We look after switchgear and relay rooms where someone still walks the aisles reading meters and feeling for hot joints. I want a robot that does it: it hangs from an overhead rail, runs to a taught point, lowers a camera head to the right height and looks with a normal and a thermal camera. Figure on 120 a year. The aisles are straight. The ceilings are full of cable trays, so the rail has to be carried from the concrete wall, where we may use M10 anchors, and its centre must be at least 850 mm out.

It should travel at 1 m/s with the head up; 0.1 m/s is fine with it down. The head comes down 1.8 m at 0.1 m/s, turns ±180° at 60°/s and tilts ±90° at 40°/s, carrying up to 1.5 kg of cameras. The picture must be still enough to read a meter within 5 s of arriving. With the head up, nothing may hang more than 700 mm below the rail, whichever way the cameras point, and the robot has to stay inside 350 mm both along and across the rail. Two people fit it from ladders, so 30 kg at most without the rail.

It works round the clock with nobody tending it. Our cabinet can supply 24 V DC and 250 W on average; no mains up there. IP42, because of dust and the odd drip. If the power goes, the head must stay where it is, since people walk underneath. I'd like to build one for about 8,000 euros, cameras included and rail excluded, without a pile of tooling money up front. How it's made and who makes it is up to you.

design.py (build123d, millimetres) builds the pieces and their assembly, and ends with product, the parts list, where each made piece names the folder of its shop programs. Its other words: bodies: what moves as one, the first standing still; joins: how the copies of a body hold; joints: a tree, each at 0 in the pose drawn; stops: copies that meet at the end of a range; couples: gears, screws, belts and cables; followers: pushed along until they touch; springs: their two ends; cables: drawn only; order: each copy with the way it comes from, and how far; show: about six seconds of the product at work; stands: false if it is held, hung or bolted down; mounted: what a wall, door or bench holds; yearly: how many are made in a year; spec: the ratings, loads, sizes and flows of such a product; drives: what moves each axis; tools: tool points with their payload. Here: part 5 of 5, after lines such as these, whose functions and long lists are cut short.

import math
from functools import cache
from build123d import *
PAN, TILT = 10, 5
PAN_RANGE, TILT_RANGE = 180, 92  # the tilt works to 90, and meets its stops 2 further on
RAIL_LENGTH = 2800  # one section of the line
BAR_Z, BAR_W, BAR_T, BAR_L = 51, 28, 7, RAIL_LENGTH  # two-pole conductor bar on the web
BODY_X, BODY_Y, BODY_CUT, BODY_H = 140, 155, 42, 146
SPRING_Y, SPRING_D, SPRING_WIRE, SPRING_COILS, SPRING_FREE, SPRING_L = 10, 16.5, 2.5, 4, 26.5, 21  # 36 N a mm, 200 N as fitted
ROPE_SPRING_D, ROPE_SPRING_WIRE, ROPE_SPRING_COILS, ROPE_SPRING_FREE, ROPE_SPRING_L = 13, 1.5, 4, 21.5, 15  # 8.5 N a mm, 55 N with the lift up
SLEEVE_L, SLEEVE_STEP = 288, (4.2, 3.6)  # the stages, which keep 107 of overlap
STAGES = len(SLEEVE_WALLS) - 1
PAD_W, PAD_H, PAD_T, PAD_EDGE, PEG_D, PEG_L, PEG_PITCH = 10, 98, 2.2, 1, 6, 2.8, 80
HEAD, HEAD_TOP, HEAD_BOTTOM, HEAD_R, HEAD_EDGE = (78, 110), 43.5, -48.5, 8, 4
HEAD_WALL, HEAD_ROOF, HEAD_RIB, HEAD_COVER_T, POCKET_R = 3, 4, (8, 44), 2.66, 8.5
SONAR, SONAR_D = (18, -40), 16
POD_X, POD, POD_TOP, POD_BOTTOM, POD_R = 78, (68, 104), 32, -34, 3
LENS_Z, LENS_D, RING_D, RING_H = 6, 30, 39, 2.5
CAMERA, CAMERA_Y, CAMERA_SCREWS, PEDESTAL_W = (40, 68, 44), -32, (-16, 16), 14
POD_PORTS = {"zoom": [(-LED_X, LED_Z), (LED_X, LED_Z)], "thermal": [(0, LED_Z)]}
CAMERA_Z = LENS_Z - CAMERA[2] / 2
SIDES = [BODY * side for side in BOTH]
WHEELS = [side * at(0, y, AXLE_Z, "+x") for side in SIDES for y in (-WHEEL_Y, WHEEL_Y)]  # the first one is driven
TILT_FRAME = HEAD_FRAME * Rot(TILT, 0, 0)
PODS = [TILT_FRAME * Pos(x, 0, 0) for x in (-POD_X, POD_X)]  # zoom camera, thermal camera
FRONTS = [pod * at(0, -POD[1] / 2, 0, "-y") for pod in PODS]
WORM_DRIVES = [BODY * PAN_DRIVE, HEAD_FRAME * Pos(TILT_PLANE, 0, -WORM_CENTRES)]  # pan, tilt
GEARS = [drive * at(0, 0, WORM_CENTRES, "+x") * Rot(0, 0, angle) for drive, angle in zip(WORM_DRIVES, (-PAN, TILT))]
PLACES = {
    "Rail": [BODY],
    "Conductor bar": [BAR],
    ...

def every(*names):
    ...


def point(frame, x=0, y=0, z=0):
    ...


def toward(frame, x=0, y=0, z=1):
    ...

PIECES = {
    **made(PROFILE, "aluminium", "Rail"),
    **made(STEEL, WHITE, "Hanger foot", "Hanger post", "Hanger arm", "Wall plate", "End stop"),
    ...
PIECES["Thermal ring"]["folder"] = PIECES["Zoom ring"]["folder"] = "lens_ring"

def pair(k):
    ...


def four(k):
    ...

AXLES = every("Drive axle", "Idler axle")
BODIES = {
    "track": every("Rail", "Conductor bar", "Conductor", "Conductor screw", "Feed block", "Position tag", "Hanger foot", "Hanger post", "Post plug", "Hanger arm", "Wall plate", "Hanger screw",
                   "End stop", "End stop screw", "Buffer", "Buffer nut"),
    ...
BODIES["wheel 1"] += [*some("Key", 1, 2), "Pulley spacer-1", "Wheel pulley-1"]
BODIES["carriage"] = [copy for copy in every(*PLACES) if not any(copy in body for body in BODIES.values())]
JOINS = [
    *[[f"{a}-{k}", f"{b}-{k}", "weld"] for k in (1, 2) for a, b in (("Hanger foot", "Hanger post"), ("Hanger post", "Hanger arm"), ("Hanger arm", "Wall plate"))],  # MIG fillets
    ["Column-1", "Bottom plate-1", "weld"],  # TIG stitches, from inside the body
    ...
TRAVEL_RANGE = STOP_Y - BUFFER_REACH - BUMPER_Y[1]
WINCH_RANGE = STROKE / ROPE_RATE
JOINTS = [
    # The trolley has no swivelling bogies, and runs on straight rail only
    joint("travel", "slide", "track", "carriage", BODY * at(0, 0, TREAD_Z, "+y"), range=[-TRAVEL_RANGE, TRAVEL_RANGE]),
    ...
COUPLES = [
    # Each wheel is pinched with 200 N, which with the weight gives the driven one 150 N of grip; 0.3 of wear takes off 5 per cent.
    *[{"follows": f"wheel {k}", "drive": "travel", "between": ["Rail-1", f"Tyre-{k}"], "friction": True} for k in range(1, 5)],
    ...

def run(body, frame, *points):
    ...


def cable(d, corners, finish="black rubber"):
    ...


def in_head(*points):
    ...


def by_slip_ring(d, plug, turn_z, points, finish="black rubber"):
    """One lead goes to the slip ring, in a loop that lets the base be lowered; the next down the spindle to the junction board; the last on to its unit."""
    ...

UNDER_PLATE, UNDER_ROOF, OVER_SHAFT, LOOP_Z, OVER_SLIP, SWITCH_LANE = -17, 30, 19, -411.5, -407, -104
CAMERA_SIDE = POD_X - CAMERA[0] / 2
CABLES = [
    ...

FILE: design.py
    *by_slip_ring(2.5, "sonar", -26, in_head((*SONAR, -26), (*SONAR, HEAD_BOTTOM - HEAD_COVER_T + 14))),
    # A bow over the shaft gives each camera lead its slack for the tilt.
    *by_slip_ring(3, "zoom", -15, in_head((-1, -46, 4), (-1, -46, OVER_SHAFT)) + run("pods", TILT_FRAME, (-1, 2, OVER_SHAFT), (-1, 2, -2), (-CAMERA_SIDE, 2, -2)), "blue rubber"),
    *by_slip_ring(3, "thermal", -15, in_head((-12, -44, 4), (-12, -44, OVER_SHAFT)) + run("pods", TILT_FRAME, (-6, -2, OVER_SHAFT), (-6, -2, -2), (CAMERA_SIDE, -2, -2)), "blue rubber"),
    *[cable(1.5, run("pods", pod, (x, back - POD[1] / 2, z), (x, CAMERA_Y + 4, z), (x, CAMERA_Y + 4, CAMERA_Z))) for pod, kind, back in zip(PODS, POD_PORTS, (9, 8)) for x, z in POD_PORTS[kind]],
]

# ---------------------------------------------------------------- order of assembly
UP, DOWN = [0, 0, 1], [0, 0, -1]


def put(copies, way=None, travel=60, **more):
    return [{"put": copies if isinstance(copies, list) else [copies], **({"from": list(way), "travel": travel} if way else {}), **more}]


def fit(name, *numbers, travel=30, sense=1):
    """Puts copies in along their own axes, those that come the same way in one step."""
    ways = {}
    for k in numbers or range(1, len(PLACES[name]) + 1):
        ways.setdefault(tuple(toward(PLACES[name][k - 1], z=sense)), []).append(f"{name}-{k}")
    return [step for way, copies in ways.items() for step in put(copies, way, travel)]


def fit_bearing(name, k, travel=30, sense=1):
    return put([f"{name} outer-{k}", f"{name} inner-{k}"], toward(PLACES[f"{name} outer"][k - 1], z=sense), travel)


def group(name, *steps):
    return [{"group": name, "steps": [step for some_steps in steps for step in some_steps]}]


def wheel_steps(k):
    out, inward = toward(WHEELS[k - 1]), toward(WHEELS[k - 1], z=-1)
    return [*fit_bearing("Wheel bearing", 2 * k - 1, 40), *fit("Bearing spacer", k), *fit_bearing("Wheel bearing", 2 * k), *fit("Bearing keeper", k), *fit("Keeper screw", 2 * k - 1, 2 * k),
            *group(f"tyred hub {k}", put(f"Wheel hub-{k}"), put(f"Tyre-{k}", in_place="poured")),  # injected over the primed hub
            *group(f"wheel set {k}", put(AXLES[k - 1]), fit("Key", 1) if k == 1 else [], put(f"@tyred hub {k}", out, 90)),
            *put(f"@wheel set {k}", inward, 90), *(fit("Axle nut", k) if k > 1 else [])]


def presser_steps(k):
    return [*group(f"presser {k}", put(f"Presser-{k}"), *[put([f"Roller-{n}", f"Roller race-{n}"], UP, 30) for n in pair(k + 2)], fit("Roller pin", *pair(k)),
                   fit("Presser spring", *pair(k), sense=-1)),
            *put(f"@presser {k}", UP, 30), *fit("Presser bush", *pair(k)), *fit("Presser screw", *pair(k))]


def side_steps(k):
    return [*group(f"side {k}", put(f"Side plate-{k}"), wheel_steps(2 * k - 1), wheel_steps(2 * k),
                   put(("Collector-1", "Tag reader-1")[k - 1], toward(SIDES[k - 1], 1, 0, 0), 80), fit("Pickup screw", *pair(k))),
            *put(f"@side {k}", UP, 40)]


def cap_steps(k):
    return [*group(f"cap {k}", put(f"Cap-{k}"), put([f"Lamp-{k}", f"Lamp lens-{k}"], toward(PLACES["Lamp"][k - 1]), 30), fit("Lamp nut", k, travel=25)),
            *put(f"@cap {k}", UP, 90), *fit("Cap lid", k)]


def pad_steps(k):
    """The pads of sleeve k go in from inside, each with its shim or its spring, and reach their place from below."""
    return [step for pad, back in (("Slide pad", "Pad shim"), ("Spring pad", "Pad spring")) for n in pair(k + 1)
            for step in group(f"{pad} set {n}", put(f"{pad}-{n}"), fit(back, n, travel=10, sense=-1))
            + put(f"@{pad} set {n}", path=[[5 * v for v in toward(PLACES[pad][n - 1])], [0, 0, -PAD_H - 15]])]


def stage_steps(k):
    return group(f"sleeve {k}", put(f"Stage {k}-1"), pad_steps(k) if k < STAGES else fit("Stage cap") + fit("Stage cap screw"), fit("Stage stop", *pair(k), travel=15))


def nest_steps(k):
    """A stage goes in from above, and then gets its foot stops from inside."""
    return put(f"@sleeve {k}", UP, SLEEVE_L + 10) + [step for n in (pair(k) if k < STAGES else ())
                                                      for step in put(f"Foot stop-{n}", path=[[8 * v for v in toward(PLACES["Foot stop"][n - 1])], [0, 0, -20]])]


def worm_steps(k):
    """The self-locking nut just takes the play out of the worm's two bearings, which bear its thrust both ways; the motor's shaft slides in afterwards, and the set screw is tightened last."""
    back, (first, second) = toward(WORM_DRIVES[k - 1], 0, 1, 0), pair(k)
    return [*group(f"worm {k}", put(f"Worm-{k}"), fit_bearing("Worm bearing", first), fit("Worm set screw", k, travel=10)),
            *group(f"worm drive {k}", put(f"Worm mount-{k}"), put(f"@worm {k}", back, 60), fit_bearing("Worm bearing", second, 50, -1), fit("Worm nut", k),
                   put([f"Stepper-{k}", f"Stepper shaft-{k}"], back, 30), fit("Stepper screw", *four(k), travel=50),
                   put(f"Encoder head-{k}", toward(WORM_DRIVES[k - 1]), 20), fit("Encoder screw", k)),
            *group(f"gear {k}", put(f"Worm wheel-{k}"), fit("Encoder ring", k))]


def pod_steps(k, kind, ports):
    """The camera's lead is drawn through the tilt shaft into the open pod, and plugged in as the camera is lowered."""
    front, up = toward(FRONTS[k - 1]), toward(PODS[k - 1])
    return [*group(f"{kind} pod", put(f"{kind} pod-1"), put(f"{kind} window-1", front, 10), put(f"{kind} face-1", front, 10), put(f"{kind} ring-1", front, 10),
                   fit(ports), fit("Tilt stop", 3) if k == 1 else []),
            *put(f"@{kind} pod", toward(TILT_FRAME, 2 * k - 3, 0, 0), 20), *fit("Pod set screw", k), *put(f"{kind} camera-1", up, 70), *fit("Camera screw", *pair(k)),
            *put(f"Sun shield-{k}", up, 20), *fit("Shield screw", *four(k))]


ACROSS, BACK = [1, 0, 0], [-1, 0, 0]
HEAD_STEPS = [
    *worm_steps(1), *worm_steps(2),
    *group("neck", put("Neck-1"), fit_bearing("Pan bearing", 1), fit("Pan spacer"), fit_bearing("Pan bearing", 2), fit("Pan seal")),
    *group("head", put("Head housing-1"), put("Pan spindle-1", UP, 20), fit("Spindle screw", travel=100),
           put("@gear 2", path=[[-3 * v for v in toward(GEARS[1])], [0, 0, -80]]), put("Tilt shaft-1", toward(GEARS[1], z=-1), 110), fit("Wheel set screw", 2, travel=50),
           put("Shaft grommet-1", path=[[7 * v for v in toward(TILT_FRAME)], [0, 25, 0], [0, 0, -80]]),
           fit_bearing("Tilt bearing", 1), fit_bearing("Tilt bearing", 2), put("@worm drive 2", DOWN, 70), fit("Tilt mount screw"),
           fit("Seal cover"), fit("Tilt seal"), fit("Seal cover screw"), fit("Tilt stop", 1, 2),
           pod_steps(1, "Zoom", "Fill light"), pod_steps(2, "Thermal", "Microphone"),
           put("@neck", UP, 80), put("@gear 1", UP, 50), fit("Pan nut"), fit("Wheel set screw", 1, travel=10)),
    *group("head cover", put("Head cover-1"), fit("Cover standoff", sense=-1), fit("Junction board"), fit("Board screw", 11, 12), fit("Down sensor")),
    # The slip ring's five plugs (9 x 3.5 at most) drop one by one, the widest first, through the spindle into the open head. All leads are plugged into the junction board, and the cover goes on last.
    *group("base", put("Base-1"), put("@head", DOWN, 60), fit("Neck screw", travel=100), put("@worm drive 1", path=[[0, 0, 0.05], [13, 0, 0], [0, 4.5, 0], [0, 0, 100]]), fit("Pan mount screw", travel=100),
           fit("Slip ring post", travel=100), put(["Slip ring-1", "Slip ring core-1"], UP, 90), fit("Slip ring screw", travel=60),
           put("Slip ring set screw-1", path=[[12 * v for v in toward(PLACES["Slip ring set screw"][0])], [0, 0, 60]]), fit("Aisle sensor"), put("@head cover", DOWN, 20), fit("Head cover screw")),
]
WINCH_STEPS = [
    *group("spline nut", put("Spline nut-1"), fit("Key", 3)),
    *group("drum", put("Drum-1"), put("@spline nut", ACROSS, 50), put("Drum cap-1", BACK, 50), fit("Drum cap screw", travel=50), put("Feed screw-1", ACROSS, 30), fit("Feed screw screw", travel=70),
           put("Feed nut-1", ACROSS, 20), put("Spline shaft-1", BACK, 200)),
    *group("fairlead", put("Fairlead-1"), fit("Cable gland", 1), *[put([f"Lift switch-{k}", f"Switch plunger-{k}"], UP, 50) for k in (1, 2)], fit("Switch nut", travel=40)),
    *group("nut bracket", put("Nut bracket-1"), fit_bearing("Winch bearing", 2)),
    *group("lift motor", put(["Lift motor-1", "Lift motor shaft-1"]), fit("Gear key", 1, travel=10)),
    *group("winch", put("Motor bracket-1"), fit_bearing("Winch bearing", 1), fit("Rope guard"), fit("Guard screw", travel=100), put("@drum", ACROSS, 150), put("@nut bracket", ACROSS, 20),
           fit("Feed nut screw"), put("@fairlead", [0, -1, 0], 40), fit("Fairlead screw"), put("@lift motor", ACROSS, 190), fit("Lift motor screw", travel=60),
           fit("Spur gear", 1, travel=60, sense=-1), fit("Gear set screw", 1, travel=50), fit("Gear key", 2, travel=50), fit("Spur gear", 2, travel=40), fit("Gear set screw", 2, travel=70),
           # With the drum run out 11 turns, both keyholes stand in the guard's mouth over the fairlead: the balls are hooked in there and the ropes wound in. They are renewed the same way.
           put("Rope-1", in_place="wound"), put("Rope-2", in_place="wound")),
]

COLUMN_STEPS = [
    *[step for k in range(1, STAGES + 1) for step in stage_steps(k)],
    # The thin nuts are set until both load cells read alike, and the lock nuts are tightened against them; nothing clamps a cell.
    *group("base lid", put("Base lid-1"), fit("Base gasket"), fit("Cable gland", 2), fit("Rope end", travel=60), fit("Load cell", travel=50), fit("Spring seat", 1, 3, travel=50),
           fit("Rope spring", travel=50), fit("Spring seat", 2, 4, sense=-1), fit("Rope nut"), fit("Rope lock nut")),
    *group("column", put("Bottom plate-1"), put("Column-1", DOWN, 80), pad_steps(0), put(every("Servo drive", "Radio", "Brake chopper"), UP, 80), fit("Unit screw", travel=80),
           *[nest_steps(k) for k in range(1, STAGES + 1)]),
    *put("@column", DOWN, 100), *fit("Bottom screw"),
    # The winch pays the ropes out through the column; their ends are fitted to the lid below it, and wound in with it.
    *put("@base lid", DOWN, 50), *fit("Stage screw", travel=60), *fit("Board pillar"), *put("Head board-1", DOWN, 40), *fit("Board screw", 7, 8, 9, 10), *fit("Base pillar"),
]
# The belt is threaded on after its pulleys
ROBOT_STEPS = group(
    "robot", put("Main plate-1"), fit("Dowel"), fit("Large grommet"), fit("Small grommet"), presser_steps(1), presser_steps(2),
    put("Travel bracket-1", DOWN, 30), fit("Bracket screw", 1, 2), side_steps(1), side_steps(2), fit("Side plate screw", travel=90),
    fit("Guide post"), *[put([f"Roller-{k}", f"Roller race-{k}"], UP, 20) for k in range(1, 5)], fit("Guide bolt", travel=60), fit("Guide nut"),
    group("travel motor", put(["Travel motor-1", "Travel motor shaft-1"]), fit("Key", 4, travel=10)), put("@travel motor", path=[[-35, 0, 0], [0, 0, -90]]),
    fit("Motor washer"), fit("Travel motor screw"), fit("Jack screw", travel=100), fit("Motor pulley"), fit("Pulley set screw"),
    WINCH_STEPS, put("@winch", DOWN, 90), fit("Bracket screw", 3, 4, 5, 6, 7, travel=90),
    fit("Pulley spacer", travel=60), fit("Key", 2, travel=10), fit("Wheel pulley", travel=40), fit("Axle nut", 1), put("Travel belt-1", in_place="threaded"),
    put("Bumper-1", path=[[0, 0, 5], [0, 10, 0], [0, 0, 100]]), put("Bumper-2", path=[[0, 0, 5], [0, -10, 0], [0, 0, 100]]),
    fit("Bumper washer", travel=100), fit("Bumper screw", travel=100), put(every("Obstacle sensor"), UP, 120), fit("Sensor screw", travel=120),
    fit("Cap gasket", travel=90), fit("Cap pillar", travel=90), cap_steps(1), cap_steps(2), fit("Cap screw", travel=60),
    fit("Antenna socket"), fit("Antenna nut"), fit("Antenna"),
    group("tray", put("Board tray-1"), fit("Tray standoff", sense=-1)), put("@tray", DOWN, 90), fit("Tray screw", travel=120), fit("Main board", travel=70), fit("Board screw", 1, 2, 3, 4, 5, 6, travel=70),
    put(every("Corner post"), DOWN, 90), fit("Post screw"),
    COLUMN_STEPS, HEAD_STEPS, put("@base", DOWN, 100), fit("Base screw", travel=15),
    group("button panel", put("Button panel-1"), put("Fascia-1", ACROSS, 10), put("Button strip-1", ACROSS, 10),
          fit("Latching button", travel=40), fit("Reset button", travel=40), fit("Button nut")), put("@button panel", ACROSS, 40),
    group("speaker panel", put("Speaker panel-1"), fit("Speaker"), fit("Speaker screw"), fit("Speaker nut")), put("@speaker panel", BACK, 30),
    put("End panel-1", [0, -1, 0], 20), put("End panel-2", [0, 1, 0], 20), fit("Panel screw"))
ORDER = [
    *put("Rail-1"), *group("conductor bar", put("Conductor bar-1"), put(every("Conductor"), [0, 1, 0], BAR_L + 10)), *put("@conductor bar", ACROSS, 40), *fit("Conductor screw", travel=40), *fit("Position tag", travel=40),
    *[step for k in (1, 2) for step in group(f"hanger {k}", put(f"Hanger post-{k}"), put(f"Hanger foot-{k}", DOWN, 20), put(f"Hanger arm-{k}", BACK, 20), put(f"Wall plate-{k}", BACK, 20)) + put(f"@hanger {k}", UP, 20)],
    *fit("Post plug"), *fit("Hanger screw"), *ROBOT_STEPS, *put("@robot", [0, 1, 0], RAIL_LENGTH / 2 + BODY_Y + 20), *put("Feed block-1", ACROSS, 40),
    *[step for k in (1, 2) for step in group(f"end stop {k}", put(f"End stop-{k}"), put([f"Buffer-{k}", f"Buffer rod-{k}"], toward(PLACES["Buffer"][k - 1]), 60), fit("Buffer nut", k)) + put(f"@end stop {k}", DOWN, 20)],
    *fit("End stop screw", travel=70),
]

product = {
    "name": "Rail-mounted inspection robot",
    "yearly": 120,
    "pieces": PIECES,
    "bodies": BODIES,
    "joins": JOINS,
    "joints": JOINTS,
    "stops": [
        *[{"joint": "travel", "at": s * TRAVEL_RANGE, "between": [f"Bumper-{k}", f"Buffer rod-{k}"]} for k, s in ((1, 1), (2, -1))],
        *[{"joint": "tilt", "at": s * TILT_RANGE - TILT, "between": ["Tilt stop-3", f"Tilt stop-{k}"]} for k, s in ((1, -1), (2, 1))],
    ],
    "couples": COUPLES,
    # Each stage rests on the base lid until its stop screws land on the pads round it. The pads' drag, 16 N a joint against the 53 N of base and head,
    #   may change the order in which the stages open, and keeps any that is left behind from dropping
    # Off the rail, a presser rises to the flanges of its bushes.
    "followers": [*[{"joint": f"stage {k}", "between": [f"Stage {k}-1", "Base lid-1"], "toward": 1} for k in range(1, STAGES)],
                  *[{"joint": f"presser {k}", "between": [f"Roller-{2 * k + 3}", "Rail-1"], "toward": 1} for k in (1, 2)],
                  {"joint": "home plunger", "between": ["Switch plunger-1", "Stage cap-1"], "toward": -1}],
    "springs": [{"copy": f"Presser spring-{k}", "from": ["carriage", point(spring)], "to": [f"presser {(k + 1) // 2}", point(spring, z=SPRING_L)]}
                for k, spring in enumerate(PLACES["Presser spring"], 1)]
               + [{"copy": f"Rope spring-{k}", "from": ["base", point(spring)], "to": [f"rope end {k}", point(spring, z=ROPE_SPRING_L)]} for k, spring in enumerate(PLACES["Rope spring"], 1)],
    "drives": [
        {"joint": "travel", "by": ["Travel motor-1", "Travel motor shaft-1"], "rated": 80, "peak": 150, "speed": 1000, "brake": True},  # 0.32 N m, 0.64 at peak, x 7 at 90% on a 50 mm wheel, which slips from 150 N
        {"joint": "lift winch", "by": ["Lift motor-1", "Lift motor shaft-1"], "rated": 13.5, "peak": 27, "speed": 165, "brake": True},  # 0.32 N m, 0.64 at peak, x 50 at 85%; 0.1 m/s
        # 0.11 N m running and 0.15 holding, x 40 at 41%; the worms' lead of 4.1 degrees locks them without power.
        {"joint": "pan", "by": ["Stepper-1", "Stepper shaft-1"], "rated": 1.8, "peak": 2.4, "speed": 60},
        {"joint": "tilt", "by": ["Stepper-2", "Stepper shaft-2"], "rated": 1.8, "peak": 2.4, "speed": 40},
    ],
    "tools": [{"on": "Zoom pod-1", "at": point(TILT_FRAME, 0, -10, LENS_Z), "payload_kg": 1.5}],
    # The feed block takes isolated 24 to 29 V from a fused supply in the room's cabinet; no mains reaches rail or robot. The robot has no battery,
    #   so the room's stop buttons, which cut that supply, close both brakes.
    # 24 V, 15 A: conductor bar, collector, "rail" plug, fuse F1. Behind a 2 A fuse the power button switches the 5 V converter and the relay's coil.
    #   The collector's second brushes bridge dirt and the joints of the bar; behind a diode, 4700 uF carry controller, radio, cameras and relay for 45 ms.
    # Motor rail, 24 V: relay K1, whose contact the controller watches, then the "lift drive", "travel drive" and "chopper" plugs. Each servo drive
    #   (8 A, 16 A peak) feeds its motor and brake by the thick lead, reads its encoder by the thin one, and takes CAN and enable by its "bus" plug.
    #   The stop button opens the coil of K1 and takes away both enables: the brakes close. The chopper holds the rail under 30 V when a motor brakes.
    # 24 V, 0.5 A: lamps, tag reader, both lift switches, both obstacle sensors and the radio, each on its plug. 5 V, 1 A: controller, buses, speaker.
    # 24 V, 2 A, CAN and two video pairs go down the coiled cable to the head board. Its two A4988 drivers (1 A a phase) feed the steppers, and stop with K1.
    #   Its 12 V, 1 A feeds both cameras, which carry the fill lights and the microphone; its 5 V, 0.5 A both encoders, both load cells and the three ultrasonic sensors.
    #   Cameras, tilt stepper, tilt encoder and down sensor are reached through the slip ring and the junction board in the head.
    # The lift stops going up 1 mm after the home switch closes, 4 mm before the base meets the column. If it runs on, the limit switch opens after 1.5 mm
    #   and takes the 24 V from the lift drive's upward enable. Going down it stops by its encoder at the end of the stroke, or when the two load cells
    #   together read under 12 N (an obstacle: slack they read 3 N, and running free 30 N or more). It stops either way over 160 N, or when they differ by 30 N (a failing rope).
    # The closed home switch puts 24 V on the travel drive's full-speed input; with the lift down or a wire broken, the drive keeps to 0.1 m/s.
    # The aisle sensors in the base stop the travel 1 m before what stands in the head's way; the obstacle sensors on top slow it 0.8 m before an end stop or another robot.
    # Plugs on the leads, and the ties that keep the leads off the belt and the gears, are not drawn
    "cables": CABLES,
    "order": ORDER,
    "show": [
        {"move": {"travel": 450}, "seconds": 1.2},
        {"move": {"lift winch": 0.55 * WINCH_RANGE}, "seconds": 1.6},
        {"move": {"pan": -100, "tilt": 35}, "seconds": 1},
        {"move": {"pan": 80, "tilt": -40}, "seconds": 1.2},
        {"move": {"lift winch": 0, "pan": 0, "tilt": 0}, "seconds": 1.4},
        {"move": {"travel": -750}, "seconds": 1.6},
    ],
    "stands": False,
    "mounted": every("Wall plate"),
    # The side plates and the gaskets close caps and base; the gaps between the stages open downward, and the lid covers them with the lift up.
    "spec": {"grams": 25000 + 24000, "volts": 24, "watts": 250, "ip": 42},
}
